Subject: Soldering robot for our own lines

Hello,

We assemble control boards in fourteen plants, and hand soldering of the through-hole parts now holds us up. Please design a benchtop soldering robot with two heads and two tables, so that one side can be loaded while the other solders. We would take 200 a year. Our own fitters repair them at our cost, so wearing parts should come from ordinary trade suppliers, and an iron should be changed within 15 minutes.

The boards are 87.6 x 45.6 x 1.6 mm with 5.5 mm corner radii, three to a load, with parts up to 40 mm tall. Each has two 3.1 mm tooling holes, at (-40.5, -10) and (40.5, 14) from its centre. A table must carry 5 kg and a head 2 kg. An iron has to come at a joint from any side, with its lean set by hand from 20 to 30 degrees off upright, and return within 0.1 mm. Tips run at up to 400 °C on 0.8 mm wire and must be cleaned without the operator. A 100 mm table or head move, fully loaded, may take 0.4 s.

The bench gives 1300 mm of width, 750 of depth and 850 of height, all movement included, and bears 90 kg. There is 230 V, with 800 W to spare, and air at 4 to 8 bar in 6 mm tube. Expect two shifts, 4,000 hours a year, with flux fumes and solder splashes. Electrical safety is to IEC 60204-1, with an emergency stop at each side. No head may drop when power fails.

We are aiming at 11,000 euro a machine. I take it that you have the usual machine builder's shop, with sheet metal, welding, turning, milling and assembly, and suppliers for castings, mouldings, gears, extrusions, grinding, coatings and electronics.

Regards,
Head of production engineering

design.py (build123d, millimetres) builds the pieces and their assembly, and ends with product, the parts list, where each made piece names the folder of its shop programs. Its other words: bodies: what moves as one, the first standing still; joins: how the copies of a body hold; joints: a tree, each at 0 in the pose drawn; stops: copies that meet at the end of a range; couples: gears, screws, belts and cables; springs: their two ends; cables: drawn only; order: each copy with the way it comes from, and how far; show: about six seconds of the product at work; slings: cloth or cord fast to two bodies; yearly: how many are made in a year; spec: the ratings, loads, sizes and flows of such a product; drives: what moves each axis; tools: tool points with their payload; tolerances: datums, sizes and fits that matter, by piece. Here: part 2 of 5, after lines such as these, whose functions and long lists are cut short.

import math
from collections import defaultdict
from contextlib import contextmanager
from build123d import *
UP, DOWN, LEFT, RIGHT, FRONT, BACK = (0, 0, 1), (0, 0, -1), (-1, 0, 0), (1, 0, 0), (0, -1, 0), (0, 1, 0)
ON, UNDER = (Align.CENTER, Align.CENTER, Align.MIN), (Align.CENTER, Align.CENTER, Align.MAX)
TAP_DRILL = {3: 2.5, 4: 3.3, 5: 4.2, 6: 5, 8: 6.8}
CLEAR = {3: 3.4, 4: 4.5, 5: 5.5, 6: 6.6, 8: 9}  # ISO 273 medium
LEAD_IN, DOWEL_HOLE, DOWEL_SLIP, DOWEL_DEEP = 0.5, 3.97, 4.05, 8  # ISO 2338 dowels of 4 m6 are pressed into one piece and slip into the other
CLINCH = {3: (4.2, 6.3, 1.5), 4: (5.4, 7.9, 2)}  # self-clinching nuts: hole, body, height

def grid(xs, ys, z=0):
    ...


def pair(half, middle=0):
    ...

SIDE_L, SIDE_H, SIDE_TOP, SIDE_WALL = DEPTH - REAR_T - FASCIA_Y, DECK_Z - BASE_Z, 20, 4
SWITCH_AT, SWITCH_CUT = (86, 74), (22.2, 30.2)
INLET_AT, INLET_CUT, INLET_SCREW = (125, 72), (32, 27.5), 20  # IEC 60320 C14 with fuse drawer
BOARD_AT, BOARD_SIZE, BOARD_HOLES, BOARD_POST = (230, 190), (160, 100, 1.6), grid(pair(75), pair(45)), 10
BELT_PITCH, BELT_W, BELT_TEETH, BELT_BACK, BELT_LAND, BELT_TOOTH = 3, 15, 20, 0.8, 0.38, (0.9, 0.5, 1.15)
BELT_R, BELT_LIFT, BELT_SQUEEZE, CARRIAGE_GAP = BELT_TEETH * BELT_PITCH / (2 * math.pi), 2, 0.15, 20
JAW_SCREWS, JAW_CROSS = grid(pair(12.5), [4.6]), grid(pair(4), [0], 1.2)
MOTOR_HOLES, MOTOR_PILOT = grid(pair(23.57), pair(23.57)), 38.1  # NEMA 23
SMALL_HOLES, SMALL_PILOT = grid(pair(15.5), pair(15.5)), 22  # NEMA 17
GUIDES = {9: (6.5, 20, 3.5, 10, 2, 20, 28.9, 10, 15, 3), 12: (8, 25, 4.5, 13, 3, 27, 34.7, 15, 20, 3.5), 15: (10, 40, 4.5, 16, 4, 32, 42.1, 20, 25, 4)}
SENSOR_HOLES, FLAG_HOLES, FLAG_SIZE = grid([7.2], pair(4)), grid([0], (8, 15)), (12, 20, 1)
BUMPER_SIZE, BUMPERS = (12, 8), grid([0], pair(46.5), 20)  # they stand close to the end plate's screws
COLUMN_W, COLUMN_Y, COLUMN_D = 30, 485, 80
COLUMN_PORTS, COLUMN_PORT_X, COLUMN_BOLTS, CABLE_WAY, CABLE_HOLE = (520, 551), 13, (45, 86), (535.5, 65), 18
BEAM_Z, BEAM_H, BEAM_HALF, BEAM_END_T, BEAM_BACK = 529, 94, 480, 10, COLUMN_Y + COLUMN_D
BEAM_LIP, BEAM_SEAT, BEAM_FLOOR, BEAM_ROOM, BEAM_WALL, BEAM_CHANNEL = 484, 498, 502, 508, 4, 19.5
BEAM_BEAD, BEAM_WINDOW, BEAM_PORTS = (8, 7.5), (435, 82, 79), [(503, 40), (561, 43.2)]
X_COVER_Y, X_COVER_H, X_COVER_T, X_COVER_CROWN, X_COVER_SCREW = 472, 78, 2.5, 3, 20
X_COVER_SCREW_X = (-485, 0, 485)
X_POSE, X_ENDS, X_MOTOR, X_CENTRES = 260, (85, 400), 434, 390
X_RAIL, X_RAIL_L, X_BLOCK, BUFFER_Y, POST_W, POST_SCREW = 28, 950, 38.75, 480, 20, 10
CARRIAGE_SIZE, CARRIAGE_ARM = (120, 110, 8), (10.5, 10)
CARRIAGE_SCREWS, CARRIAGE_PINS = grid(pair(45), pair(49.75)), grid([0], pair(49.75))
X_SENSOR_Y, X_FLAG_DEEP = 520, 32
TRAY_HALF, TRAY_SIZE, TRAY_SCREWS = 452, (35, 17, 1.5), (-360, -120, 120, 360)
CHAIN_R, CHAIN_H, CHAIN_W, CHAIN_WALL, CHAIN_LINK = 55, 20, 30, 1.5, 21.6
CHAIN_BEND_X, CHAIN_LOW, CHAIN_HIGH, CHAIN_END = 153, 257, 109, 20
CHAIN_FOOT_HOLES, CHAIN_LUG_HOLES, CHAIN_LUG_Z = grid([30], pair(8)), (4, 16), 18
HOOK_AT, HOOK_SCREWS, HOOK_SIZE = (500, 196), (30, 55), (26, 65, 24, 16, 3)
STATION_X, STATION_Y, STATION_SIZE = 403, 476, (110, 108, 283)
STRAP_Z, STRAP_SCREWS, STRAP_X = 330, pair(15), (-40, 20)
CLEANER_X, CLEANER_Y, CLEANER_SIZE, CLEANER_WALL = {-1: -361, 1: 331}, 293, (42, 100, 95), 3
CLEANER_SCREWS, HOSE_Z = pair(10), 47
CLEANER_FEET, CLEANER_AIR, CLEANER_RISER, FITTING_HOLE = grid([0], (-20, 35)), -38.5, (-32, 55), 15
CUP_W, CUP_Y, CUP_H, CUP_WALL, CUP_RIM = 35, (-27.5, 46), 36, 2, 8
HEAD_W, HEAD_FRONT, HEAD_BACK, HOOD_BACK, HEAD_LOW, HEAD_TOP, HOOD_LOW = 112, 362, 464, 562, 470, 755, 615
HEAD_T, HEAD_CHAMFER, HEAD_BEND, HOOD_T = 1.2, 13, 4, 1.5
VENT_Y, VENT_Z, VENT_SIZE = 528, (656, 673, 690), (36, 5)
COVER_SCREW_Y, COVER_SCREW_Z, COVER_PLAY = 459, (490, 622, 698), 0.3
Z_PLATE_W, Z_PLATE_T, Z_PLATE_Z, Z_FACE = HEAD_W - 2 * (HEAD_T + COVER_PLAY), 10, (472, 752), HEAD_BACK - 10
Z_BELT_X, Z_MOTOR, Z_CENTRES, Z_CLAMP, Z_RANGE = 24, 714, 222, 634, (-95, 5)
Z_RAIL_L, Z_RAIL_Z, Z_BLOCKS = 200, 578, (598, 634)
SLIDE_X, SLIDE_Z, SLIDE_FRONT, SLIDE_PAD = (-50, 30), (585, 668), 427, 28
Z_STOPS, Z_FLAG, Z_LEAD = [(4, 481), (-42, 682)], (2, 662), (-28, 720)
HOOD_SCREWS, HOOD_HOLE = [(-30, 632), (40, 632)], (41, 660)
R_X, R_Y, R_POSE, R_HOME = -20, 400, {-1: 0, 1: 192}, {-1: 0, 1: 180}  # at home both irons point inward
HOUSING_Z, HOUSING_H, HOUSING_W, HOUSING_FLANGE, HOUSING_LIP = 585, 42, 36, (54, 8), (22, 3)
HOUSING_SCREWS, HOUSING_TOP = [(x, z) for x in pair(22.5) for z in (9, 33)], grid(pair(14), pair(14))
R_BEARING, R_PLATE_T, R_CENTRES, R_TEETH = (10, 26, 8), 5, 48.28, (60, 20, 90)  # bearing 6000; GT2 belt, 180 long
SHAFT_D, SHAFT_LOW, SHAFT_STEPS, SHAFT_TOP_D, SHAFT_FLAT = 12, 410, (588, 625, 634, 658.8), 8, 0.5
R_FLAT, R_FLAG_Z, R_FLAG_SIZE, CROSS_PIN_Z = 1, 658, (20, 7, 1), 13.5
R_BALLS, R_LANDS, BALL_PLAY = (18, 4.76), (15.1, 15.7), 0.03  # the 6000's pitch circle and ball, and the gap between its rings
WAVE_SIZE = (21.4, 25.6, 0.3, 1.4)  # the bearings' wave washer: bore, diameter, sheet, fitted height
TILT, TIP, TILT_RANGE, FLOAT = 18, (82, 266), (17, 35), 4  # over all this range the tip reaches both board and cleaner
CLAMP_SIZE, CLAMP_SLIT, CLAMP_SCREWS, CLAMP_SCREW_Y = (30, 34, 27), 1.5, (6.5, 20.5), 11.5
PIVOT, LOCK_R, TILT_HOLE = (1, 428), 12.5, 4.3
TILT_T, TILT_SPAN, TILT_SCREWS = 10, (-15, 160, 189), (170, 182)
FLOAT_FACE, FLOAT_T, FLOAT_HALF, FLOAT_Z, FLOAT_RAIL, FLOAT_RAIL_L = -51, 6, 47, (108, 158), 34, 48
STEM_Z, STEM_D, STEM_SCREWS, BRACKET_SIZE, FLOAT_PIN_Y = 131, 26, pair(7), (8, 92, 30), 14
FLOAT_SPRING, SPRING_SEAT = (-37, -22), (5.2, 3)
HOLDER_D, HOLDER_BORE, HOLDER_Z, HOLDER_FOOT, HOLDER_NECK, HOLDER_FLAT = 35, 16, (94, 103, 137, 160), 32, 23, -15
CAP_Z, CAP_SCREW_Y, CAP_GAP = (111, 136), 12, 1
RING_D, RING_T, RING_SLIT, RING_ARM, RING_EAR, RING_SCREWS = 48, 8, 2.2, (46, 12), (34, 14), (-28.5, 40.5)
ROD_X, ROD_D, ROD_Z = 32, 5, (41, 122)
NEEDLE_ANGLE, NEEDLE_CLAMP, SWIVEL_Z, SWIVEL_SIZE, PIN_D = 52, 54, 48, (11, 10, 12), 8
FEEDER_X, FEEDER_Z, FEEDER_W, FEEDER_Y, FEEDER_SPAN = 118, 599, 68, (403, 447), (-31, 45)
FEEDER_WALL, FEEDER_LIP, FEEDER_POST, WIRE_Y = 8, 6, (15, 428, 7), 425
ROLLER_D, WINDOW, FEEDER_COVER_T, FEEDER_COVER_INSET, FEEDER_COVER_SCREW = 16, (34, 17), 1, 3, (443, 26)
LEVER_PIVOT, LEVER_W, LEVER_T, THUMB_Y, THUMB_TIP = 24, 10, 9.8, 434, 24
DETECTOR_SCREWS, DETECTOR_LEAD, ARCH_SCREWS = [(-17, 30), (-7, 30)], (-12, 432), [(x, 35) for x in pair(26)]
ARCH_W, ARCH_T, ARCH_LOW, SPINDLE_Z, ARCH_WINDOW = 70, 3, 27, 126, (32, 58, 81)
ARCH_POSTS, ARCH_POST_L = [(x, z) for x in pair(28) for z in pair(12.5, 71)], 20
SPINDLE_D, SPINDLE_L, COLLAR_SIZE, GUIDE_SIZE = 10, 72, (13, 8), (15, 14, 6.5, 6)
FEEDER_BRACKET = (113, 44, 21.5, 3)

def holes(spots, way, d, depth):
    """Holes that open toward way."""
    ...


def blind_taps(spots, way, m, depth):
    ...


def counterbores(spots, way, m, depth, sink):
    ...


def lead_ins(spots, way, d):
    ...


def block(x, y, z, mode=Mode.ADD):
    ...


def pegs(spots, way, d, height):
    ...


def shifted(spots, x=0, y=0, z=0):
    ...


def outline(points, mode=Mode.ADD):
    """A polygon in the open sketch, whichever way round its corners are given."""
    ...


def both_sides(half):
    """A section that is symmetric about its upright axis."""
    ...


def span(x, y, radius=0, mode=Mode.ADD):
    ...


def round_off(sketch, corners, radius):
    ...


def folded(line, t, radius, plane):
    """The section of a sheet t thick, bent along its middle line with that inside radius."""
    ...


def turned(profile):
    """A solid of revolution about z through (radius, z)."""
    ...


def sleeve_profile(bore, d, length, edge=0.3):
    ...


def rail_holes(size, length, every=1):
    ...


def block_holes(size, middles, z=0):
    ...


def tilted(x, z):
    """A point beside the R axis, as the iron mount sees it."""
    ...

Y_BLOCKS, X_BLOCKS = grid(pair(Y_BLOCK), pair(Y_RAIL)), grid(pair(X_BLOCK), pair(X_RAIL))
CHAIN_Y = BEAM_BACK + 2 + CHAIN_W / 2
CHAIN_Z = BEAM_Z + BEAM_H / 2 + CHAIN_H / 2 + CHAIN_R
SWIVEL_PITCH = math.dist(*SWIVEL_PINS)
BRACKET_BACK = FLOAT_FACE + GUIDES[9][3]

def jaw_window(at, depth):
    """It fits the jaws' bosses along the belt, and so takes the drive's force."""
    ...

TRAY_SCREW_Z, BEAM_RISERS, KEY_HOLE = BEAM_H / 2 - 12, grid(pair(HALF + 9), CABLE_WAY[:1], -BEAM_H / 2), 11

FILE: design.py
def make_beam_end_plate():
    with BuildPart() as plate:
        with BuildSketch(Plane.YZ):
            span((X_COVER_Y, BEAM_BACK), pair(BEAM_H / 2), 3)
        extrude(amount=BEAM_END_T)
        holes([(BEAM_END_T, y, a) for y, z in BEAM_PORTS for a in pair(z)], RIGHT, CLEAR[4], BEAM_END_T)
        holes([(BEAM_END_T, BUFFER_Y, 0)], RIGHT, 4, BEAM_END_T)
        blind_taps([(BEAM_END_T / 2, X_COVER_Y, z) for z in pair(X_COVER_SCREW)], FRONT, 4, 10)
    return plate.part


def make_centre_post():
    deep = BEAM_FLOOR - X_COVER_Y
    with BuildPart() as post:
        with BuildSketch(Plane.YZ) as face:
            span((0, deep), pair(BEAM_CHANNEL - 1))
            span((0, 14), pair(X_COVER_SCREW + 6))
            round_off(face, [(14, z) for z in pair(BEAM_CHANNEL - 1)], 4.2)
        extrude(amount=POST_W / 2, both=True)
        counterbores([(0, 0, z) for z in pair(POST_SCREW)], FRONT, 4, deep, 10)
        blind_taps([(0, 0, z) for z in pair(X_COVER_SCREW)], FRONT, 4, 9)
        holes([(POST_W / 2, BUFFER_Y - X_COVER_Y, 0)], RIGHT, 4, POST_W)
    return post.part


def x_cover_section():
    h = X_COVER_H / 2
    with BuildSketch(Plane.YZ) as section:
        with BuildLine():
            Polyline((-X_COVER_T, h), (0, h), (0, -h), (-X_COVER_T, -h))
            ThreePointArc((-X_COVER_T, -h), (-X_COVER_T - X_COVER_CROWN, 0), (-X_COVER_T, h))
        make_face()
    return section.sketch


X_COVER_SEAT = 3.5


def make_beam_cover():
    thick = X_COVER_T + X_COVER_CROWN
    with BuildPart() as cover:
        extrude(x_cover_section(), BEAM_HALF + BEAM_END_T, both=True)
        counterbores([(x, -thick, z) for x in X_COVER_SCREW_X for z in pair(X_COVER_SCREW)], FRONT, 4, thick, thick - X_COVER_SEAT)
    return cover.part


def make_x_carriage():
    l, w, t = CARRIAGE_SIZE
    top = t + CARRIAGE_ARM[1]
    with BuildPart() as carriage:
        with BuildSketch(Plane.YZ):
            outline(both_sides([(w / 2, 0), (w / 2, top), (w / 2 - CARRIAGE_ARM[0], top), (w / 2 - CARRIAGE_ARM[0], t)]))
        extrude(amount=l / 2, both=True)
        jaw_window(Pos(0, 0, 0), t)
        counterbores(block_holes(15, X_BLOCKS, t) + shifted(JAW_SCREWS, z=t), UP, 3, t, 3.5)
        holes(shifted(CARRIAGE_SCREWS, z=top), UP, 5, top)
        holes(shifted(CARRIAGE_PINS, z=top), UP, DOWEL_HOLE, top)
    return carriage.part


CHAIN_FOOT_SCREWS = [(side * (CHAIN_BEND_X + CHAIN_LOW + x), CHAIN_Y - BEAM_BACK + y, 0) for side in (-1, 1) for x, y, _ in CHAIN_FOOT_HOLES]


def make_chain_tray():
    w, h, t = TRAY_SIZE
    with BuildPart() as tray:
        extrude(folded([(t / 2, -h), (t / 2, -t / 2), (w, -t / 2)], t, t, Plane.YZ), TRAY_HALF, both=True)
        holes([(x, t, TRAY_SCREW_Z - BEAM_H / 2) for x in TRAY_SCREWS], BACK, CLEAR[3], t)
        holes(CHAIN_FOOT_SCREWS, UP, CLINCH[3][0], t)
    return tray.part


def make_pendant_hook():
    reach, back, lip, w, t = HOOK_SIZE
    with BuildPart() as hook:
        extrude(folded([(t / 2, back), (t / 2, t / 2), (reach - t / 2, t / 2), (reach - t / 2, lip)], t, t, Plane.XZ), w / 2, both=True)
        holes([(t, 0, z) for z in HOOK_SCREWS], RIGHT, CLEAR[4], t)
    return hook.part


STRAP_T, STRAP_STEP = 2, STATION_Y + STATION_SIZE[1] - BEAM_BACK


def make_station_strap():
    t = STRAP_T
    with BuildPart() as strap:
        extrude(folded([(STRAP_X[0] - 10, STRAP_STEP + t / 2), (t, STRAP_STEP + t / 2), (t, t / 2), (COLUMN_W - 2, t / 2)], t, t, Plane.XY), 24, both=True)
        holes([(STRAP_X[0], STRAP_STEP + t, z) for z in STRAP_SCREWS], BACK, CLEAR[4], t)
        holes([(STRAP_X[1], t, z) for z in STRAP_SCREWS], BACK, CLEAR[3], t)
    return strap.part


# ================================ Tip cleaners ================================
CLEANER_PLUG = (CLEANER_SIZE[0] - 2 * CLEANER_WALL - 0.6, CLEANER_SIZE[1] - 2 * CLEANER_WALL - 0.6)
CLEANER_BASE_T, CLEANER_LID_T, CLEANER_SPIGOT, CLEANER_MOUTH = 12, 6, 8, (22, 88)


def make_cleaner_box():
    w, l, h = CLEANER_SIZE
    with BuildPart() as box:
        with BuildSketch():
            Rectangle(w, l)
            Rectangle(w - 2 * CLEANER_WALL, l - 2 * CLEANER_WALL, mode=Mode.SUBTRACT)
        extrude(amount=h)
        holes([(x, -l / 2, CLEANER_BASE_T / 2) for x in CLEANER_SCREWS], FRONT, CLEAR[4], CLEANER_WALL)
        holes([(0, -l / 2, HOSE_Z)], FRONT, 8.5, CLEANER_WALL)
        holes([(0, l / 2, h - CLEANER_SPIGOT / 2)], BACK, CLEAR[3], CLEANER_WALL)
    return box.part


def make_cleaner_base():
    """The air rises through its upright front to the hose, so that no tube and no opening lies in the box."""
    (w, l), (riser, high) = CLEANER_PLUG, CLEANER_RISER
    with BuildPart() as base:
        with BuildSketch(Plane.YZ) as side:
            span(pair(l / 2), (0, CLEANER_BASE_T))
            span((-l / 2, riser), (0, high))
            round_off(side, [(riser, CLEANER_BASE_T)], 4.2)
        extrude(amount=w / 2, both=True)
        counterbores(shifted(CLEANER_FEET, z=CLEANER_BASE_T), UP, 4, CLEANER_BASE_T, 4.5)
        blind_taps([(x, -l / 2, CLEANER_BASE_T / 2) for x in CLEANER_SCREWS], FRONT, 4, 8)
        blind_taps([(0, -l / 2, HOSE_Z)], FRONT, 8, 7)
        holes([(0, CLEANER_AIR, 0)], DOWN, 5, 6)
        holes([(0, CLEANER_AIR, 0)], DOWN, TAP_DRILL[5], HOSE_Z)
    return base.part


CUP_POST = (0, CUP_Y[1] - CUP_RIM / 2, CUP_H)


def make_dross_cup():
    """It is lifted out by its post to be emptied."""
    with BuildPart() as cup:
        with BuildSketch():
            span(pair(CUP_W / 2), CUP_Y, 2)
        extrude(amount=CUP_H)
        with BuildSketch(Plane.XY.offset(CUP_WALL)):
            span(pair(CUP_W / 2 - CUP_WALL), (CUP_Y[0] + CUP_WALL, CUP_Y[1] - CUP_RIM), 6.5)
        extrude(amount=CUP_H, mode=Mode.SUBTRACT)
        blind_taps([CUP_POST], UP, 3, 7)
    return cup.part


def make_cleaner_lid():
    w, l, _ = CLEANER_SIZE
    with BuildPart() as lid:
        with BuildSketch():
            RectangleRounded(w, l, 1)
        extrude(amount=CLEANER_LID_T)
        with BuildSketch():
            RectangleRounded(*CLEANER_PLUG, 2)
        extrude(amount=-CLEANER_SPIGOT)
        with BuildSketch(), Locations((0, -l / 2)):
            SlotOverall(2 * CLEANER_MOUTH[1], CLEANER_MOUTH[0], rotation=90)
        extrude(amount=CLEANER_SPIGOT, both=True, mode=Mode.SUBTRACT)
        holes([(0, CLEANER_PLUG[1] / 2, -CLEANER_SPIGOT / 2)], BACK, 3, l - CLEANER_MOUTH[1])
    return lid.part


# ================================ Heads ================================
Z_RAIL_SCREWS = [(R_X, Z_FACE, Z_RAIL_Z + z) for z in rail_holes(12, Z_RAIL_L)]
Z_MOTOR_SCREWS = [(Z_BELT_X + x, Z_FACE, Z_MOTOR + z) for x, z, _ in MOTOR_HOLES]
Z_SENSOR_Z = Z_FLAG[1] + Z_RANGE[1]
Z_SENSOR_SCREWS = [(Z_FLAG[0] + y, Z_FACE, Z_SENSOR_Z + x) for x, y, _ in SENSOR_HOLES]
Z_PLATE_SCREWS = [(x, Z_FACE, BEAM_Z + z) for x, z, _ in CARRIAGE_SCREWS]
Z_PLATE_PINS = [(x, Z_FACE, BEAM_Z + z) for x, z, _ in CARRIAGE_PINS[1:]]


def make_z_plate():
    with BuildPart() as plate:
        with BuildSketch(Plane.XZ.offset(-HEAD_BACK)):
            span(pair(Z_PLATE_W / 2), Z_PLATE_Z, 2)
            with Locations((Z_BELT_X, Z_MOTOR)):
                SlotCenterToCenter(4, MOTOR_PILOT + 0.2, rotation=90, mode=Mode.SUBTRACT)
            with Locations(*[(x, z) for x, _, z in Z_MOTOR_SCREWS]):
                SlotCenterToCenter(4, CLEAR[5], rotation=90, mode=Mode.SUBTRACT)
            with Locations(Z_LEAD):
                Circle(CABLE_HOLE / 2, mode=Mode.SUBTRACT)
        extrude(amount=Z_PLATE_T)
        holes(Z_RAIL_SCREWS + Z_SENSOR_SCREWS, FRONT, 3, Z_PLATE_T)
        holes([(x, Z_FACE, z) for x, z in HOOD_SCREWS], FRONT, 4, Z_PLATE_T)
        holes([(x, Z_FACE, z) for x, z in (*Z_STOPS, (Z_BELT_X, Z_MOTOR - Z_CENTRES))], FRONT, 5, Z_PLATE_T)
        holes(Z_PLATE_PINS, FRONT, 4.1, Z_PLATE_T)
        counterbores(Z_PLATE_SCREWS, FRONT, 5, Z_PLATE_T, 5.5)
        for side in (-1, 1):
            blind_taps([(side * Z_PLATE_W / 2, COVER_SCREW_Y, z) for z in COVER_SCREW_Z], (side, 0, 0), 3, 6.5)
    return plate.part


SLIDE_WING, SLIDE_BACK = Z_FACE - CARRIAGE_GAP, Z_FACE - GUIDES[12][3]
Z_BLOCK_SCREWS = [(x, SLIDE_FRONT, z) for z, x, _ in block_holes(12, grid(Z_BLOCKS, [R_X]))]
Z_JAW_SCREWS = [(Z_BELT_X - y, SLIDE_FRONT, Z_CLAMP + z) for z, y, _ in JAW_SCREWS]
Z_FLAG_SCREWS = [(Z_FLAG[0] + y, SLIDE_WING, Z_FLAG[1]) for _, y, _ in FLAG_HOLES]
R_FLAG_T = R_FLAG_SIZE[2]
R_SENSOR_Z = R_FLAG_Z + R_FLAG_T / 2
Z_JAW_AT = Location(Plane((Z_BELT_X, SLIDE_WING, Z_CLAMP), UP, FRONT))
R_SENSOR_SCREWS = [(R_X - x, SLIDE_FRONT, R_SENSOR_Z + y) for x, y, _ in SENSOR_HOLES]


def make_z_slide():
    wing, whole = SLIDE_WING - SLIDE_FRONT, SLIDE_BACK - SLIDE_FRONT
    with BuildPart() as slide:
        with BuildSketch(Plane.XY.offset(SLIDE_Z[0])):
            span(SLIDE_X, (SLIDE_FRONT, SLIDE_WING))
            span(pair(SLIDE_PAD / 2, R_X), (SLIDE_FRONT, SLIDE_BACK))
        extrude(amount=SLIDE_Z[1] - SLIDE_Z[0])
        counterbores(Z_BLOCK_SCREWS, FRONT, 3, whole, whole - 5)
        jaw_window(Z_JAW_AT, wing)
        counterbores(Z_JAW_SCREWS, FRONT, 3, wing, 3.5)
        holes([(R_X + x, SLIDE_FRONT, HOUSING_Z + z) for x, z in HOUSING_SCREWS], FRONT, 4, wing)
        holes(Z_FLAG_SCREWS, BACK, 3, wing)
        holes(R_SENSOR_SCREWS, FRONT, 3, whole)
    return slide.part


HOUSING_BORE = R_BEARING[1] + 0.01  # H7: the outer rings slide in


def make_spindle_housing():
    back = SLIDE_FRONT - R_Y
    with BuildPart() as housing:
        with BuildSketch():
            span(pair(HOUSING_W / 2), (-HOUSING_W / 2, back))
            span(pair(HOUSING_FLANGE[0] / 2), (back - HOUSING_FLANGE[1], back))
        extrude(amount=HOUSING_H)
        holes([(0, 0, HOUSING_H)], UP, HOUSING_LIP[0], HOUSING_H)
        holes([(0, 0, HOUSING_H)], UP, HOUSING_BORE, HOUSING_H - HOUSING_LIP[1])
        lead_ins([(0, 0, HOUSING_H)], UP, HOUSING_BORE)
        blind_taps(shifted(HOUSING_TOP, z=HOUSING_H), UP, 3, 7)
        holes([(x, back, z) for x, z in HOUSING_SCREWS], BACK, CLEAR[4], HOUSING_FLANGE[1])
    return housing.part


BEARING_GAP, SPACER_SIZE = HOUSING_H - HOUSING_LIP[1] - 2 * R_BEARING[2] - WAVE_SIZE[3], (R_BEARING[0] + 0.1, 14)


def make_inner_spacer():
    """The nut clamps both inner rings against it."""
    with BuildPart() as spacer:
        turned(sleeve_profile(*SPACER_SIZE, BEARING_GAP))
    return spacer.part


def make_r_motor_plate():
    """It closes the housing, and preloads both bearings through the wave washer on the upper outer ring."""
    with BuildPart() as plate:
        with BuildSketch():
            span((-HOUSING_W / 2, R_CENTRES + 23), pair(21), 4)
            Circle(HOUSING_LIP[0] / 2, mode=Mode.SUBTRACT)
            with Locations((R_CENTRES + 0.5, 0)):
                SlotCenterToCenter(2, SMALL_PILOT + 0.2, mode=Mode.SUBTRACT)
                with Locations(*SMALL_HOLES):
                    SlotCenterToCenter(2, CLEAR[3], mode=Mode.SUBTRACT)
        extrude(amount=R_PLATE_T)
        holes(shifted(HOUSING_TOP, z=R_PLATE_T), UP, CLEAR[3], R_PLATE_T)
    return plate.part


CROSS_PIN_FIT = 4.02


def r_shaft_profile():
    seat, thread, neck, top = (z - SHAFT_LOW for z in SHAFT_STEPS)
    r, rs, rt, c = SHAFT_D / 2, R_BEARING[0] / 2, SHAFT_TOP_D / 2, LEAD_IN
    return [(0, 0), (r - c, 0), (r, c), (r, seat), (rs, seat), (rs, neck - c), (rs - c, neck), (rt, neck), (rt, top - c), (rt - c, top), (0, top)]


def make_r_shaft():
    neck, top = (z - SHAFT_LOW for z in SHAFT_STEPS[2:])
    with BuildPart() as shaft:
        turned(r_shaft_profile())
        block((SHAFT_TOP_D / 2 - R_FLAT, SHAFT_D), pair(SHAFT_D), (neck + 0.5, top), Mode.SUBTRACT)  # it clocks the pulley and the home flag
        blind_taps([(0, 0, top)], UP, 4, 9)
        holes([(SHAFT_D / 2, 0, CROSS_PIN_Z)], RIGHT, CROSS_PIN_FIT, SHAFT_D)
    return shaft.part


def make_r_home_flag():
    """A half disc: the sensor is dark on one side of home and clear on the other, and so tells which way to turn."""
    r, hub, t = R_FLAG_SIZE
    with BuildPart() as vane:
        with BuildSketch():
            Circle(r)
            span((0, r), pair(r), mode=Mode.SUBTRACT)
            Circle(hub)
        extrude(amount=t)
        with BuildSketch():
            Circle(SHAFT_TOP_D / 2 + 0.05)
            span((SHAFT_TOP_D / 2 - R_FLAT + 0.05, hub), pair(hub), mode=Mode.SUBTRACT)
        extrude(amount=t, mode=Mode.SUBTRACT)
    return vane.part


HOOD_LUG_SCREWS = [(side * (CHAIN_BEND_X + CHAIN_HIGH - X_POSE + x), HOOD_BACK, CHAIN_Z + CHAIN_R + CHAIN_LUG_Z) for side in (-1, 1) for x in CHAIN_LUG_HOLES]
HOOD_FLAG_SCREWS = shifted(FLAG_HOLES, 0, X_SENSOR_Y, HOOD_LOW)


def make_hood_back():
    t = HOOD_T
    with BuildPart() as back:
        line = [(HEAD_BACK + t / 2, HOOD_SCREWS[0][1] + 8), (HEAD_BACK + t / 2, HOOD_LOW + t / 2), (HOOD_BACK - t / 2, HOOD_LOW + t / 2), (HOOD_BACK - t / 2, HEAD_TOP - HOOD_T - 0.4)]
        extrude(folded(line, t, t, Plane.YZ), HEAD_W / 2 - HEAD_T - 0.4, both=True)
        holes([(x, HEAD_BACK, z) for x, z in HOOD_SCREWS], FRONT, CLEAR[4], t)
        holes([(x, HOOD_BACK, z) for x, z in HOOD_SCREWS], BACK, 9, t)  # for the driver
        holes([(x, HOOD_BACK, HOOD_HOLE[1]) for x in pair(HOOD_HOLE[0])], BACK, CABLE_HOLE, t)
        holes(HOOD_LUG_SCREWS, BACK, CLINCH[3][0], t)
        holes(HOOD_FLAG_SCREWS, DOWN, CLINCH[3][0], t)
    return back.part


def head_line(inset, back):
    """The cover's plan, so far inside its skin."""
    x, y = HEAD_W / 2 - inset, HEAD_FRONT + inset
    cut = HEAD_CHAMFER - inset * (2 - math.sqrt(2))
    return [(-x, back), (-x, y + cut), (cut - x, y), (x - cut, y), (x, y + cut), (x, back)]


def make_head_cover():
    with BuildPart() as cover:
        extrude(folded(head_line(HEAD_T / 2, HOOD_BACK), HEAD_T, HEAD_BEND, Plane.XY.offset(HEAD_LOW)), HEAD_TOP - HEAD_LOW, dir=UP)
        with BuildSketch(Plane.YZ):
            span((HEAD_BACK, HOOD_BACK + 10), (HEAD_LOW - 10, HOOD_LOW), 2)
            with Locations(*[(VENT_Y, z) for z in VENT_Z]):
                SlotOverall(*VENT_SIZE)
            with Locations(*[(COVER_SCREW_Y, z) for z in COVER_SCREW_Z]):
                Circle(3.8 / 2)
        extrude(amount=HEAD_W, both=True, mode=Mode.SUBTRACT)
    return cover.part


def head_plan(back):
    with BuildSketch() as plan:
        outline(head_line(HEAD_T, back))
        round_off(plan, head_line(HEAD_T, back)[1:-1], HEAD_BEND)
    return plan.sketch


def make_head_cover_top():
    with BuildPart() as top:
        extrude(head_plan(HOOD_BACK), HOOD_T, dir=UP)  # of the same sheet as the hood's back
    return top.part


def make_head_cover_bottom():
    with BuildPart() as bottom:
        extrude(head_plan(Z_FACE - 1), HEAD_T, dir=UP)
        with BuildSketch(), Locations((R_X, Z_FACE)):
            SlotCenterToCenter(2 * (Z_FACE - R_Y), SHAFT_D + 6, rotation=90)
        extrude(amount=HEAD_T, mode=Mode.SUBTRACT)
    return bottom.part


# ================================ Iron mounts ================================
TILT_SCREW_AT = [(PIVOT[0], -CLAMP_SIZE[1] / 2, z - SHAFT_LOW) for z in (PIVOT[1], PIVOT[1] - LOCK_R)]
TILT_Y = (-CLAMP_SIZE[1] / 2 - TILT_T, -CLAMP_SIZE[1] / 2)


def make_shaft_clamp():
    w, l, h = CLAMP_SIZE
    with BuildPart() as clamp:
        with BuildSketch() as face:
            Rectangle(w, l)
            chamfer(face.vertices().group_by(Axis.Y)[-1], 1.5)
            Circle(SHAFT_D / 2 + 0.01, mode=Mode.SUBTRACT)
        extrude(amount=h)
        lead_ins([(0, 0, h)], UP, SHAFT_D + 0.02)
        block(pair(CLAMP_SLIT / 2), (0, l), (0, h), Mode.SUBTRACT)
        counterbores([(w / 2, CLAMP_SCREW_Y - 1, z) for z in CLAMP_SCREWS], RIGHT, 4, w / 2, 4.5)
        holes([(-w / 2, CLAMP_SCREW_Y - 1, z) for z in CLAMP_SCREWS], LEFT, 4, w / 2)
        blind_taps(TILT_SCREW_AT, FRONT, 4, 7)
        holes([(w / 2, 0, CROSS_PIN_Z)], RIGHT, DOWEL_HOLE, w)  # a cross pin sets its height and angle on the shaft
    return clamp.part


def make_tilt_plate():
    front, low, high = TILT_SPAN
    pivot, play = tilted(*PIVOT), math.degrees((TILT_HOLE - 4) / 2 / LOCK_R)
    with BuildPart() as plate:
        with BuildSketch(Plane.XZ.offset(-TILT_Y[1])) as face:
            span((FLOAT_FACE, front), (low, high))
            round_off(face, [(front, low), (front, high)], 7)
            with BuildLine(mode=Mode.PRIVATE) as sweep_of_screw:
                CenterArc(pivot, LOCK_R, play - 90 - TILT_RANGE[1], TILT_RANGE[1] - TILT_RANGE[0] - 2 * play)
            SlotArc(sweep_of_screw.wire(), TILT_HOLE, mode=Mode.SUBTRACT)
        extrude(amount=TILT_T)
        holes([(pivot[0], TILT_Y[0], pivot[1])], FRONT, TILT_HOLE, TILT_T)
        blind_taps([(FLOAT_FACE, sum(TILT_Y) / 2, z) for z in TILT_SCREWS], LEFT, 4, 8)
        holes([(*FLOAT_SPRING, low)], DOWN, *SPRING_SEAT)
    return plate.part


FLOAT_RAIL_Z = STEM_Z + FLOAT / 2
FLOAT_RAIL_SCREWS = [(FLOAT_FACE, y, FLOAT_RAIL_Z + z) for y in pair(FLOAT_RAIL) for z in rail_holes(9, FLOAT_RAIL_L)]


def make_float_plate():
    low, high = FLOAT_Z
    corners = [(-FLOAT_HALF, low), (FLOAT_HALF, low), (FLOAT_HALF, high), (-10, high), (-10, TILT_SPAN[2]), (-FLOAT_HALF, TILT_SPAN[2])]
    with BuildPart() as plate:
        with BuildSketch(Plane.YZ.offset(FLOAT_FACE)) as face:
            outline(corners)
            fillet(face.vertices(), 5.5)
        extrude(amount=-FLOAT_T)
        holes(FLOAT_RAIL_SCREWS, RIGHT, 3, FLOAT_T)
        holes([(FLOAT_FACE, sum(TILT_Y) / 2, z) for z in TILT_SCREWS], RIGHT, CLEAR[4], FLOAT_T)
        holes([(FLOAT_FACE, FLOAT_PIN_Y, FLOAT_RAIL_Z)], RIGHT, DOWEL_HOLE, FLOAT_T)
    return plate.part


STEM_SINK = 2.5
FLOAT_BLOCK_SCREWS = [(BRACKET_BACK + BRACKET_SIZE[0], y, z) for z, y, _ in block_holes(9, grid([STEM_Z], pair(FLOAT_RAIL)))]


def make_float_bracket():
    t, w, h = BRACKET_SIZE
    with BuildPart() as bracket:
        with BuildSketch(Plane.YZ.offset(BRACKET_BACK)), Locations((0, STEM_Z)):
            RectangleRounded(w, h, 4)
        extrude(amount=t)
        with BuildSketch(Plane.YZ.offset(BRACKET_BACK)), Locations((FLOAT_PIN_Y, FLOAT_RAIL_Z - FLOAT / 2)):  # the stop pin's slot
            SlotOverall(4 + FLOAT, 4.5, rotation=90)
        extrude(amount=5, mode=Mode.SUBTRACT)
        counterbores(FLOAT_BLOCK_SCREWS, RIGHT, 3, t, 4.5)
        counterbores([(BRACKET_BACK, 0, STEM_Z + z) for z in STEM_SCREWS], LEFT, 4, t, STEM_SINK)
        holes([(*FLOAT_SPRING, STEM_Z + h / 2)], UP, *SPRING_SEAT)
    return bracket.part


STEM_L = HOLDER_FLAT - BRACKET_BACK - BRACKET_SIZE[0]


def make_holder_stem():
    with BuildPart() as stem:
        turned(sleeve_profile(0, STEM_D, STEM_L, LEAD_IN))
        holes(grid(STEM_SCREWS, [0], STEM_L), UP, CLEAR[4], STEM_L)
    return stem.part


def holder_profile():
    foot, ring, cone, top = HOLDER_Z
    r, c = HOLDER_BORE / 2 + 0.025, LEAD_IN
    return [(r, foot), (HOLDER_FOOT / 2 - c, foot), (HOLDER_FOOT / 2, foot + c), (HOLDER_FOOT / 2, ring), (HOLDER_D / 2, ring), (HOLDER_D / 2, cone), (HOLDER_NECK / 2, top), (r + c, top), (r, top - c)]


def make_iron_holder():
    with BuildPart() as holder:
        turned(holder_profile())
        block((0, HOLDER_D), pair(HOLDER_D), CAP_Z, Mode.SUBTRACT)
        block((-HOLDER_D, HOLDER_FLAT), pair(HOLDER_D), (STEM_Z - STEM_D / 2 - 0.5, HOLDER_Z[3]), Mode.SUBTRACT)
        holes([(HOLDER_FLAT, 0, STEM_Z + z) for z in STEM_SCREWS], LEFT, 4, -HOLDER_FLAT - 4)
        blind_taps([(0, y, sum(CAP_Z) / 2) for y in pair(CAP_SCREW_Y)], RIGHT, 3, 6.5)
    return holder.part


CAP_SEAT = 7


def make_holder_cap():
    h = CAP_Z[1] - CAP_Z[0] - 0.4
    with BuildPart() as cap:
        with BuildSketch():
            Circle(HOLDER_D / 2)
            Circle(HOLDER_BORE / 2, mode=Mode.SUBTRACT)
            span((-HOLDER_D, CAP_GAP), pair(HOLDER_D), mode=Mode.SUBTRACT)
        extrude(amount=h / 2, both=True)
        counterbores(grid([HOLDER_D / 2], pair(CAP_SCREW_Y)), RIGHT, 3, HOLDER_D / 2, HOLDER_D / 2 - CAP_SEAT)
    return cap.part


def make_needle_ring():
    with BuildPart() as ring:
        with BuildSketch() as face:
            Circle(RING_D / 2)
            span((0, RING_ARM[0]), pair(RING_ARM[1] / 2), 2)
            span((-RING_EAR[0], 0), pair(RING_EAR[1] / 2), 2)
            fillet([v for v in face.vertices() if abs(math.hypot(v.X, v.Y) - RING_D / 2) < 1e-3], 3.2)
            Circle(HOLDER_FOOT / 2 + 0.02, mode=Mode.SUBTRACT)
            with Locations((ROD_X, 0)):
                Circle(ROD_D / 2 + 0.01, mode=Mode.SUBTRACT)
        extrude(amount=-RING_T)
        lead_ins([(0, 0, 0)], UP, HOLDER_FOOT + 0.04)
        for x in ((-RING_D, 0), (ROD_X, RING_D)):
            block(x, pair(RING_SLIT / 2), (-RING_T, 0), Mode.SUBTRACT)
        for x, w in zip(RING_SCREWS, (RING_EAR[1], RING_ARM[1])):
            holes([(x, -w / 2, -RING_T / 2)], FRONT, CLEAR[3], w / 2)
            holes([(x, w / 2, -RING_T / 2)], BACK, 3, w / 2)
    return ring.part


def make_needle_rod():
    with BuildPart() as rod:
        turned(sleeve_profile(0, ROD_D, ROD_Z[1] - ROD_Z[0], LEAD_IN))
    return rod.part


PIN_DEEP, PIN_SPAN = 7.5, (-9, 5.5)


def make_swivel_bar():
    w, t, ends = SWIVEL_SIZE
    with BuildPart() as bar:
        with BuildSketch():
            RectangleRounded(SWIVEL_PITCH + ends, w, 1)
        extrude(amount=-t)
        holes(grid(pair(SWIVEL_PITCH / 2), [0]), UP, CLEAR[3], t)
        holes(grid(pair(SWIVEL_PITCH / 2), [0]), UP, PIN_D + 0.1, PIN_DEEP)
    return bar.part


def make_draw_pin():
    """Its screw draws the rod in its eye against the swivel bar."""
    with BuildPart() as pin:
        turned([(r, z + PIN_SPAN[0]) for r, z in sleeve_profile(0, PIN_D, PIN_SPAN[1] - PIN_SPAN[0], LEAD_IN)])
        holes([(PIN_D / 2, 0, 0)], RIGHT, ROD_D + 0.05, PIN_D)
        holes([(0, 0, PIN_SPAN[0])], DOWN, 3, -PIN_SPAN[0] - 1)
    return pin.part


# ================================ Wire feeders ================================
FEEDER_FACE = FEEDER_Y[1] - FEEDER_WALL


def feeder_body(side):
    low, high = FEEDER_SPAN
    post_x, post_y, post_z = FEEDER_POST
    roller = -side * ROLLER_D / 2
    with BuildPart() as body:
        with BuildSketch(Plane.YZ):
            span(FEEDER_Y, FEEDER_SPAN)
            span((FEEDER_Y[0], FEEDER_FACE), (low + FEEDER_LIP, high - FEEDER_LIP), mode=Mode.SUBTRACT)
        extrude(amount=FEEDER_W / 2, both=True)
        block((side * post_x, side * FEEDER_W / 2), (post_y, FEEDER_FACE), pair(post_z))
        holes([(roller, FEEDER_FACE, 0)], FRONT, SMALL_PILOT + 0.2, FEEDER_WALL)
        counterbores([(roller + x, FEEDER_FACE, z) for x, z, _ in SMALL_HOLES], FRONT, 3, FEEDER_WALL, 3.5)
        holes([(-roller, FEEDER_FACE, LEVER_PIVOT)] + [(x, FEEDER_FACE, z) for x, z in ARCH_SCREWS], FRONT, 4, FEEDER_WALL)
        holes([(side * x, FEEDER_FACE, z) for x, z in DETECTOR_SCREWS], FRONT, 3, FEEDER_WALL)
        holes([(side * FEEDER_W / 2, THUMB_Y, 0)], (side, 0, 0), 6, FEEDER_W / 2 - post_x)
        holes([(0, WIRE_Y, high)], UP, GUIDE_SIZE[2], FEEDER_LIP)
        holes([(side * DETECTOR_LEAD[0], DETECTOR_LEAD[1], high)], UP, 3.5, FEEDER_LIP)
        holes([(0, WIRE_Y, low)], DOWN, 6, FEEDER_LIP)
        for end in (-1, 1):
            blind_taps([(end * FEEDER_W / 2, *FEEDER_COVER_SCREW)], (end, 0, 0), 3, 6)
    return body.part


def make_feeder_body_left():
    return feeder_body(-1)


def make_feeder_body_right():
    return feeder_body(1)


def make_feeder_cover():
    t, x = FEEDER_COVER_T, FEEDER_W / 2 + FEEDER_COVER_T / 2
    low, high = FEEDER_SPAN[0] + FEEDER_COVER_INSET, FEEDER_SPAN[1] - FEEDER_COVER_INSET
    front = FEEDER_Y[0] - 1
    with BuildPart() as cover:
        extrude(folded([(-x, FEEDER_Y[1]), (-x, front), (x, front), (x, FEEDER_Y[1])], t, t, Plane.XY.offset(low)), high - low, dir=UP)
        with BuildSketch(Plane.XZ.offset(-front)):
            RectangleRounded(*WINDOW, 2.5)
        extrude(amount=t, both=True, mode=Mode.SUBTRACT)
        with BuildSketch(Plane.YZ):
            with Locations((FEEDER_Y[1], 0)):
                SlotCenterToCenter(2 * (FEEDER_Y[1] - THUMB_Y), 8)
            with Locations(FEEDER_COVER_SCREW):
                Circle(CLEAR[3] / 2)
        extrude(amount=FEEDER_W, both=True, mode=Mode.SUBTRACT)
    return cover.part


ROLLER_HUB, ROLLER_L, ROLLER_GROOVE, ROLLER_SCREW = (12, 7), 19, (13, 0.5, 0.4), 3.5


def make_feed_roller():
    """The rim is knurled; the wire rides on the edges of its groove."""
    r, (hub, hub_l), (at, wide, deep) = ROLLER_D / 2, ROLLER_HUB, ROLLER_GROOVE
    with BuildPart() as roller:
        turned([(2.51, 0), (hub / 2 - 0.3, 0), (hub / 2, 0.3), (hub / 2, hub_l), (r, hub_l), (r, at - wide / 2), (r - deep, at - wide / 2), (r - deep, at + wide / 2), (r, at + wide / 2),
                (r, ROLLER_L - LEAD_IN), (r - LEAD_IN, ROLLER_L), (2.51, ROLLER_L)])
        holes([(hub / 2, 0, ROLLER_SCREW)], RIGHT, 3, hub / 2 - 1)
    return roller.part


LEVER_BOSS, LEVER_SEAT = (8, 1.6), (5.2, 1.5)


def make_pinch_lever():
    with BuildPart() as lever:
        with BuildSketch(), Locations((0, LEVER_PIVOT / 2 - 1)):
            SlotCenterToCenter(LEVER_PIVOT + 2, LEVER_W, rotation=90)
        extrude(amount=LEVER_T)
        pegs([(0, 0, LEVER_T)], UP, *LEVER_BOSS)
        holes([(0, LEVER_PIVOT, LEVER_T)], UP, 5.05, LEVER_T)
        holes([(0, 0, LEVER_T + LEVER_BOSS[1])], UP, 5, LEVER_T + LEVER_BOSS[1])
        for side in (-1, 1):
            holes([(side * LEVER_W / 2, 0, LEVER_T / 2)], (side, 0, 0), *LEVER_SEAT)
    return lever.part


def make_wire_guide():
    """Its knurled shank is pressed into the feeder's lip."""
    d, h, shank, l = GUIDE_SIZE
    r = shank / 2 + 0.04
    with BuildPart() as guide:
        turned([(1, -l), (r - LEAD_IN, -l), (r, LEAD_IN - l), (r, 0), (d / 2, 0), (d / 2, h - LEAD_IN), (d / 2 - LEAD_IN, h), (2.5, h), (1, h - 1.5)])
    return guide.part


def make_spool_arch():
    with BuildPart() as arch:
        with BuildSketch(Plane.XZ):
            span(pair(ARCH_W / 2), (ARCH_LOW, SPINDLE_Z))
            with Locations((0, SPINDLE_Z)):
                Circle(ARCH_W / 2)
            with Locations((0, ARCH_WINDOW[2])):
                RectangleRounded(*ARCH_WINDOW[:2], 2.5, mode=Mode.SUBTRACT)
        extrude(amount=-ARCH_T)
        for spots, m in ((ARCH_POSTS, 3), (ARCH_SCREWS, 4), ([(0, SPINDLE_Z)], 5)):
            holes([(x, 0, z) for x, z in spots], FRONT, CLEAR[m], ARCH_T)
    return arch.part

def make_spool_spindle():
    with BuildPart() as spindle:
        turned(sleeve_profile(0, SPINDLE_D, SPINDLE_L, LEAD_IN))
        blind_taps([(0, 0, 0)], DOWN, 5, 10)
        blind_taps([(0, 0, SPINDLE_L)], UP, 5, 10)
    return spindle.part


def make_spool_collar():
    with BuildPart() as collar:
        turned(sleeve_profile(CLEAR[5], *COLLAR_SIZE, LEAD_IN))
    return collar.part


BRACKET_Z = FEEDER_Z + (ARCH_POSTS[0][1] + ARCH_POSTS[1][1]) / 2


def make_feeder_bracket():
    reach, h, flange, t = FEEDER_BRACKET
    wire = FEEDER_X - HEAD_W / 2
    with BuildPart() as bracket:
        extrude(folded([(t / 2, t - flange), (t / 2, t / 2), (reach, t / 2)], t, t, Plane.XY), h / 2, both=True)
        with BuildSketch(Plane.XZ), Locations((wire, 0)), GridLocations(2 * ARCH_POSTS[-1][0], ARCH_POSTS[1][1] - ARCH_POSTS[0][1], 2, 2):
            SlotOverall(38, CLEAR[3])
        extrude(amount=-t, mode=Mode.SUBTRACT)
        ears = [z - BRACKET_Z for z in COVER_SCREW_Z[1:]]
        with BuildSketch(Plane.YZ):
            span((t - flange, -t - 1), pair(max(map(abs, ears)) + 7), 3)
        extrude(amount=t)
        holes([(t, COVER_SCREW_Y - FEEDER_Y[1] - ARCH_T - ARCH_POST_L, end * z) for z in ears for end in (-1, 1)], RIGHT, CLEAR[3], t)  # one pair for each hand
    return bracket.part


def make_motion_board():
    with BuildPart() as board:
        with BuildSketch():
            RectangleRounded(*BOARD_SIZE[:2], 3)
        extrude(amount=BOARD_SIZE[2])
        holes(shifted(BOARD_HOLES, z=BOARD_SIZE[2]), UP, 3.2, BOARD_SIZE[2])
    return board.part


# ================================ Springs ================================
# wire, outer diameter, active coils, free length, fitted length
FLOAT_COIL = (0.4, 5, 11, 24, TILT_SPAN[1] - STEM_Z - BRACKET_SIZE[2] / 2 + 2 * SPRING_SEAT[1])
PINCH_COIL = (0.8, 4.8, 9, 16, THUMB_TIP - ROLLER_D / 2 - LEVER_W / 2 + LEVER_SEAT[1])


def coil(wire, outer, coils, free, fitted):
    with BuildPart() as spring:
        Cylinder(outer / 2, fitted, align=ON)
        Cylinder(outer / 2 - wire, fitted, align=ON, mode=Mode.SUBTRACT)
    return spring.part


def make_float_spring():
    return coil(*FLOAT_COIL)


def make_pinch_spring():
    return coil(*PINCH_COIL)


# ================================ Bought: fasteners ================================
CAP_HEAD = {3: (5.5, 3, 2.5), 4: (7, 4, 3), 5: (8.5, 5, 4), 6: (10, 6, 5), 8: (13, 8, 6)}  # ISO 4762: head, height, key
BUTTON_HEAD = {3: (5.7, 1.65, 2), 4: (7.6, 2.2, 2.5), 5: (9.5, 2.75, 3)}  # ISO 7380
NUT = {3: (5.5, 2.4), 4: (7, 3.2), 5: (8, 4.7), 10: (16, 5), 12: (18, 6), 19: (22, 3), 22: (26, 4)}


def hexagon(across, z, height, mode=Mode.ADD):
    with BuildSketch(Plane.XY.offset(z)) as section:
        RegularPolygon(across / 2, 6, major_radius=False)
    extrude(section.sketch, height, mode=mode)


def make_cap_screw(m, length):
    d, h, key = CAP_HEAD[m]
    with BuildPart() as screw:
        turned([(0, -length), (m / 2, -length), (m / 2, 0), (d / 2, 0), (d / 2, h - 0.3), (d / 2 - 0.3, h), (0, h)])
        hexagon(key, h, -h / 2, Mode.SUBTRACT)
    return screw.part


def make_button_screw(m, length):
    d, h, key = BUTTON_HEAD[m]
    with BuildPart() as screw:
        with BuildSketch(Plane.XZ):
            with BuildLine():
                Polyline((0.62 * key, h), (0, h), (0, -length), (m / 2, -length), (m / 2, 0), (d / 2, 0), (d / 2, 0.3))
                RadiusArc((0.62 * key, h), (d / 2, 0.3), 0.6 * d)
            make_face()
        revolve(axis=Axis.Z)
        hexagon(key, h, -0.6 * h, Mode.SUBTRACT)
    return screw.part


def make_set_screw(m, length):
    with BuildPart() as screw:
        Cylinder(m / 2, length, align=UNDER)
        hexagon(m / 2, 0, -length / 2, Mode.SUBTRACT)
    return screw.part


def make_nut(m):
    across, height = NUT[m]
    with BuildPart() as nut:
        hexagon(across, 0, height)
        holes([(0, 0, height)], UP, m, height)
    return nut.part


def make_ring(bore, d, length):
    """Dowels, shims, sleeves and the rings of ball bearings."""
    with BuildPart() as ring:
        turned(sleeve_profile(bore, d, length, 0.2))
    return ring.part


def make_spindle_bearing_inner():
    bore, _, width = R_BEARING
    with BuildPart() as ring:
        turned(sleeve_profile(bore, R_LANDS[0], width, 0.2))
        with Locations((0, 0, width / 2)):
            Torus(R_BALLS[0] / 2, R_BALLS[1] / 2 + BALL_PLAY, mode=Mode.SUBTRACT)
    return ring.part


def make_spindle_bearing_outer():
    """With its shields and its row of balls, which carries the preload into the inner ring's groove."""
    _, d, width = R_BEARING
    with BuildPart() as ring:
        turned(sleeve_profile(R_LANDS[1], d, width, 0.2))
        with Locations((0, 0, width / 2)):
            Torus(R_BALLS[0] / 2, R_BALLS[1] / 2)
    return ring.part


def make_stud_part(d, height, m, stud, taper=0):
    """A foot, buffer or post that stands on z = 0 with its stud below."""
    with BuildPart() as part:
        turned([(0, -stud), (m / 2, -stud), (m / 2, 0), (d / 2, 0), (d / 2 - taper, height), (0, height)])
    return part.part


def make_bumper():
    with BuildPart() as bumper:
        Cone(0.42 * BUMPER_SIZE[0], BUMPER_SIZE[0] / 2, BUMPER_SIZE[1], align=UNDER)
    return bumper.part


def make_standoff(length, stud=0):
    with BuildPart() as standoff:
        hexagon(5.5, 0, length)
        holes([(0, 0, length)], UP, 3, 7)
        pegs([(0, 0, 0)], DOWN, 3, stud) if stud else holes([(0, 0, 0)], DOWN, 3, 7)
    return standoff.part


def make_wave_washer():
    bore, d, t, high = WAVE_SIZE
    turns = [math.radians(10 * k) for k in range(36)]
    rims = [Edge.make_spline([(r * math.cos(a), r * math.sin(a), (high - t) / 2 * (1 + math.cos(3 * a))) for a in turns], periodic=True) for r in (bore / 2, d / 2)]
    with BuildPart() as washer:
        extrude(Face.make_surface_from_curves(*rims), t, dir=UP)
    return washer.part


def make_shoulder_screw():
    with BuildPart() as screw:
        turned([(0, -18), (2, -18), (2, -10), (2.49, -10), (2.49, 0), (4.5, 0), (4.5, 4), (0, 4)])
        hexagon(2.5, 4, -2, Mode.SUBTRACT)
    return screw.part


THUMB_L = 25


def make_thumb_screw(m, length, d, h):
    r = d / 2
    with BuildPart() as screw:
        turned([(0, -length), (m / 2, -length), (m / 2, 0), (r - LEAD_IN, 0), (r, LEAD_IN), (r, h - LEAD_IN), (r - LEAD_IN, h), (0, h)])
        with PolarLocations(r + 0.2, 24):
            Cylinder(0.6, h, align=ON, mode=Mode.SUBTRACT)
    return screw.part


# ================================ Bought: guides, motors, belts ================================
def make_rail(size, length):
    height, _, sink = GUIDES[size][:3]
    spots = grid(rail_holes(size, length), [0], height)
    with BuildPart() as rail:
        Box(length, size, height, align=ON)
        with Locations(*grid([0], pair(size / 2), height - 2.5)):  # ball tracks
            Cylinder(0.9, length, rotation=(0, 90, 0), mode=Mode.SUBTRACT)
        holes(spots, UP, 3.5, height)
        holes(spots, UP, 6, sink)
    return rail.part


def make_guide_block(size):
    rail, _, _, top, gap, w, l, _, _, deep = GUIDES[size]
    with BuildPart() as carriage:
        block(pair(0.32 * l), pair(w / 2), (gap, top))
        block(pair(l / 2), pair(w / 2 - 0.3), (gap + 0.2, top - 0.4))
        block(pair(l), pair(size / 2 + 0.15), (0, rail + 0.15), Mode.SUBTRACT)
        holes(block_holes(size, [(0, 0, 0)], top), UP, 3, deep)
    return carriage.part


# frame, length, shaft, its length, the flat's length
MOTORS = {23: (56.4, 56, 8, 21, 18), 17: (42.3, 40, 5, 24, 15)}
MOTOR_FLANGE, PLUG_IN, BRAKE_SIZE = 5, 7, (52, 29)


def make_motor(nema, brake=False):
    side, length, shaft, _, _ = MOTORS[nema]
    with BuildPart() as motor:
        with BuildSketch() as face:
            Rectangle(side, side)
            fillet(face.vertices(), 4) if nema == 23 else chamfer(face.vertices(), 3.5)
        extrude(amount=-length)
        if nema == 23:
            with BuildSketch(Plane.XY.offset(-MOTOR_FLANGE)), GridLocations(side + 10.2, side + 10.2, 2, 2):
                RectangleRounded(30, 30, 4.8)
            extrude(amount=-length, mode=Mode.SUBTRACT)
            holes(MOTOR_HOLES, UP, 5.1, MOTOR_FLANGE)
        else:
            holes(SMALL_HOLES, UP, 3, 4.5)
        pegs([(0, 0, 0)], UP, MOTOR_PILOT if nema == 23 else SMALL_PILOT, 1.6)
        holes([(0, 0, 1.6)], UP, shaft + 0.1, 12)
        block((side / 2, side / 2 + 5), pair(8), pair(4, PLUG_IN - length))  # keyed plug
        if brake:
            pegs([(0, 0, -length)], DOWN, *BRAKE_SIZE)
    return motor.part


def make_motor_shaft(nema):
    _, _, d, length, flat = MOTORS[nema]
    with BuildPart() as shaft:
        turned([(0, -10), (d / 2, -10), (d / 2, length - LEAD_IN), (d / 2 - LEAD_IN, length), (0, length)])
        block((d / 2 - SHAFT_FLAT, d), pair(d), (length - flat, length), Mode.SUBTRACT)
    return shaft.part


# pitch, land under the pitch line, back over it, tooth (half root, half tip, height), width
HTD3, GT2 = (BELT_PITCH, BELT_LAND, BELT_BACK, BELT_TOOTH, BELT_W), (2, 0.254, 0.376, (0.55, 0.3, 0.7), 6)
HUB_L, IDLER_SLEEVE = 7, 14


def pitch_radius(kind, teeth):
    return kind[0] * teeth / (2 * math.pi)


def toothed_rim(kind, teeth, flange, z):
    _, land, _, (root, tip, high), width = kind
    r = pitch_radius(kind, teeth) - land
    with BuildSketch(Plane.XY.offset(z + 1)) as section:
        Circle(r)
        with PolarLocations(r, teeth, 180 / teeth):
            outline([(0.2, -root - 0.12), (0.2, root + 0.12), (-high - 0.08, tip + 0.05), (-high - 0.08, -tip - 0.05)], Mode.SUBTRACT)
    extrude(section.sketch, width + 1)
    pegs([(0, 0, z), (0, 0, z + width + 2)], UP, flange, 1)


def make_pulley(kind, teeth, flange, hub, bore, m):
    with BuildPart() as pulley:
        pegs([(0, 0, 0)], UP, hub, HUB_L)
        toothed_rim(kind, teeth, flange, HUB_L)
        holes([(0, 0, 0)], DOWN, bore, HUB_L + kind[4] + 3)
        holes([(hub / 2, 0, HUB_L / 2)], RIGHT, m, hub / 2)
    return pulley.part


def make_idler():
    with BuildPart() as idler:
        toothed_rim(HTD3, BELT_TEETH, 23, BELT_LIFT - 1.5)
        holes([(0, 0, CARRIAGE_GAP)], UP, 8.6, CARRIAGE_GAP)
        holes([(0, 0, CARRIAGE_GAP)], UP, 11, CARRIAGE_GAP - IDLER_SLEEVE + 0.5)
    return idler.part


def make_belt(kind, teeth, centres):
    """Round a wheel at the origin and a second, not larger, on +x."""
    pitch, land, back, (root, tip, high), width = kind
    r1, r2 = (pitch_radius(kind, t) for t in teeth)
    leave = math.acos((r1 - r2) / centres)
    first, run = r1 * (math.pi - leave), centres * math.sin(leave)
    count = round(2 * (first + run + r2 * leave) / pitch)

    def beside(s, out):
        straight = min(max(s - first, 0), run)
        angle = max(math.pi - s / r1, leave) - max(s - first - run, 0) / r2
        r = r1 + (r2 - r1) * straight / run + out
        return centres * straight / run + r * math.cos(angle), r * math.sin(angle)

    half = [beside((k + 0.5) * pitch + s, -land - h) for k in range(count // 2) for s, h in ((-root, 0), (-tip, high), (tip, high), (root, 0))]
    (ax, ay), (bx, by) = beside(first, back), beside(first + run, back)
    with BuildPart() as belt:
        with BuildSketch():
            with BuildLine():
                ThreePointArc((ax, ay), (-r1 - back, 0), (ax, -ay))
                ThreePointArc((bx, by), (centres + r2 + back, 0), (bx, -by))
                Line((ax, ay), (bx, by))
                Line((ax, -ay), (bx, -by))
            make_face()
            outline([*half, *((x, -y) for x, y in half[::-1])], Mode.SUBTRACT)
        extrude(amount=width)
    return belt.part


SENSOR_TAB = 2


def make_slot_sensor():
    with BuildPart() as sensor:
        block(pair(3), pair(6.7), (0, 14))
        block(pair(3), pair(2.5), (4, 14), Mode.SUBTRACT)
        block((3, 10.2), pair(6.7), (0, SENSOR_TAB))
        holes(shifted(SENSOR_HOLES, z=SENSOR_TAB), UP, 3.2, SENSOR_TAB)
    return sensor.part


CHAIN_PIN = 11


def chain_line(out):
    """The links' corners about the middle of the bend; both runs leave toward +x."""
    r, links = CHAIN_R + out, round(math.pi * CHAIN_R / CHAIN_LINK)
    bend = [(-r * math.sin(math.pi * k / links), -r * math.cos(math.pi * k / links)) for k in range(links + 1)]
    return [(CHAIN_LOW, -r), *bend, (CHAIN_HIGH, r)]


def make_cable_chain():
    h, inner = CHAIN_H / 2, CHAIN_H / 2 - CHAIN_WALL
    with BuildPart() as chain:
        for half, w, mode in ((h, CHAIN_W / 2, Mode.ADD), (inner, CHAIN_W / 2 - CHAIN_WALL, Mode.SUBTRACT)):
            with BuildSketch(Plane.XZ):
                outline(chain_line(half) + chain_line(-half)[::-1])
            extrude(amount=w, both=True, mode=mode)
        with BuildSketch(Plane.XZ):  # openings between the cross bars
            for length, z in ((CHAIN_LOW, -CHAIN_R), (CHAIN_HIGH, CHAIN_R)):
                with Locations(*[((k + 0.5) * CHAIN_LINK, z) for k in range(round(length / CHAIN_LINK))]):
                    Rectangle(7, CHAIN_H + 4)
            with PolarLocations(CHAIN_R, 8, 101.25, 180):
                Rectangle(CHAIN_H + 4, 7)
        extrude(amount=CHAIN_W / 2 - 3, both=True, mode=Mode.SUBTRACT)
        holes([(CHAIN_LOW - CHAIN_PIN, CHAIN_W / 2, -CHAIN_R), (CHAIN_HIGH - CHAIN_PIN, CHAIN_W / 2, CHAIN_R)], BACK, 6.1, CHAIN_W)
    return chain.part


def chain_socket():
    """Its two tongues snap into the last link."""
    inner = CHAIN_W / 2 - CHAIN_WALL
    block((0, CHAIN_END), pair(CHAIN_W / 2), pair(CHAIN_H / 2))
    block((0, CHAIN_END), pair(inner), pair(CHAIN_H / 2 - CHAIN_WALL), Mode.SUBTRACT)
    for side in (-1, 1):
        block((-CHAIN_PIN - 4, 5), (side * inner, side * (inner - 1.2)), pair(5))
        pegs([(-CHAIN_PIN, side * inner, 0)], (0, side, 0), 6, 0.6)


def make_chain_foot():
    with BuildPart() as foot:
        chain_socket()
        block((CHAIN_END, 36), pair(CHAIN_W / 2), (-CHAIN_H / 2, CHAIN_WALL - CHAIN_H / 2))
        holes(shifted(CHAIN_FOOT_HOLES, z=-CHAIN_H / 2), DOWN, CLEAR[3], CHAIN_WALL)
    return foot.part


def make_chain_lug(side):
    back, front = -side * CHAIN_W / 2, side * (HOOD_BACK - CHAIN_Y)
    with BuildPart() as lug:
        chain_socket()
        block((0, CHAIN_END), (front, back), (-CHAIN_H / 2, CHAIN_LUG_Z + 5))
        holes([(x, back, CHAIN_LUG_Z) for x in CHAIN_LUG_HOLES], (0, side, 0), CLEAR[3], abs(back - front))
    return lug.part


# ================================ Bought: controls and electrics ================================
def make_push_button():
    with BuildPart() as button:
        turned([(0, -26), (8.5, -26), (8.5, -13), (9.5, -13), (9.5, 0), (11, 0), (11, 0.8), (9.8, 2), (8, 2), (8, 0.6), (7.3, 0.6), (7.3, 1.9), (0, 1.9)])
        for x in pair(4):
            block(pair(0.25, x), pair(1.4), (-32, -26))
    return button.part


STOP_NECK, STOP_TOP = 15, 30


def make_stop_body():
    with BuildPart() as body:
        turned([(0, -13), (11, -13), (11, 0), (14.5, 0), (14.5, 8), (12.5, 10), (11, 10), (11, STOP_NECK), (0, STOP_NECK)])
    return body.part


STOP_DEEP = 47


def make_stop_contacts():
    """Two blocks, 10 x 38, on the clip that grips the button's body."""
    with BuildPart() as contacts:
        block(pair(19), pair(10), (-STOP_DEEP, -13))
        for side in (-1, 1):
            block((side * 11, side * 14), pair(6), (-13, -8))
        holes(grid(pair(13), pair(5), -STOP_DEEP), DOWN, 6, 4)  # screw terminals
    return contacts.part


def make_stop_head():
    with BuildPart() as head:
        with BuildSketch(Plane.XZ) as section:
            outline([(0, STOP_NECK), (13, STOP_NECK), (13, 18), (20, 18), (20, 27), (12, STOP_TOP), (12, STOP_TOP - 2), (0, STOP_TOP - 2)])
            round_off(section, [(20, 27)], 4)
        revolve(axis=Axis.Z)
    return head.part


def make_mains_switch():
    (w, h), wall = SWITCH_CUT, SIDE_WALL
    with BuildPart() as switch:
        with BuildSketch():
            RectangleRounded(25, 33, 1)
        extrude(amount=2.5)
        with BuildSketch(Plane.YZ):
            outline([(-12.5, 2.5), (12.5, 2.5), (12.5, 8), (0, 4.5), (-12.5, 4)])
        extrude(amount=9, both=True)
        with BuildSketch():
            RectangleRounded(w - 0.2, h - 4.4, 2.2)
        extrude(amount=-20)
        with BuildSketch(Plane.YZ):  # the two snap arms
            for end in (-1, 1):
                arm = [(-2.3, -20), (-0.1, -20), (-0.1, -9), (0.5, -wall), (-0.1, -wall), (-0.1, -1), (-0.9, -1), (-0.9, -18), (-2.3, -18)]
                outline([(end * (h / 2 + y), z) for y, z in arm])
        extrude(amount=5, both=True)
        for x, y, _ in grid(pair(5), pair(6)):
            block(pair(3.15, x), pair(0.4, y), (-29, -20))
    return switch.part


def make_mains_inlet():
    w, h = INLET_CUT
    with BuildPart() as inlet:
        with BuildSketch():
            RectangleRounded(36, 50, 8)
        extrude(amount=3)
        with BuildSketch():
            RectangleRounded(w - 0.4, h - 0.4, 2.2)
        extrude(amount=-20)
        with BuildSketch(Plane.XY.offset(3)):
            outline([(-4, -12.2), (7, -12.2), (12.3, -7), (12.3, 7), (7, 12.2), (-4, 12.2)])
        extrude(amount=-18, mode=Mode.SUBTRACT)
        block((-14, -6.5), pair(11), (3, 3.6))  # fuse drawer
        for x, y in ((2, -7), (2, 7), (6, 0)):
            block(pair(2, x), pair(1, y), (-28, 0))
        holes(grid([0], pair(INLET_SCREW), 3), UP, CLEAR[3], 3)
    return inlet.part


DRIVER_SIZE, EAR_T = (34, 100, 75.5), 2
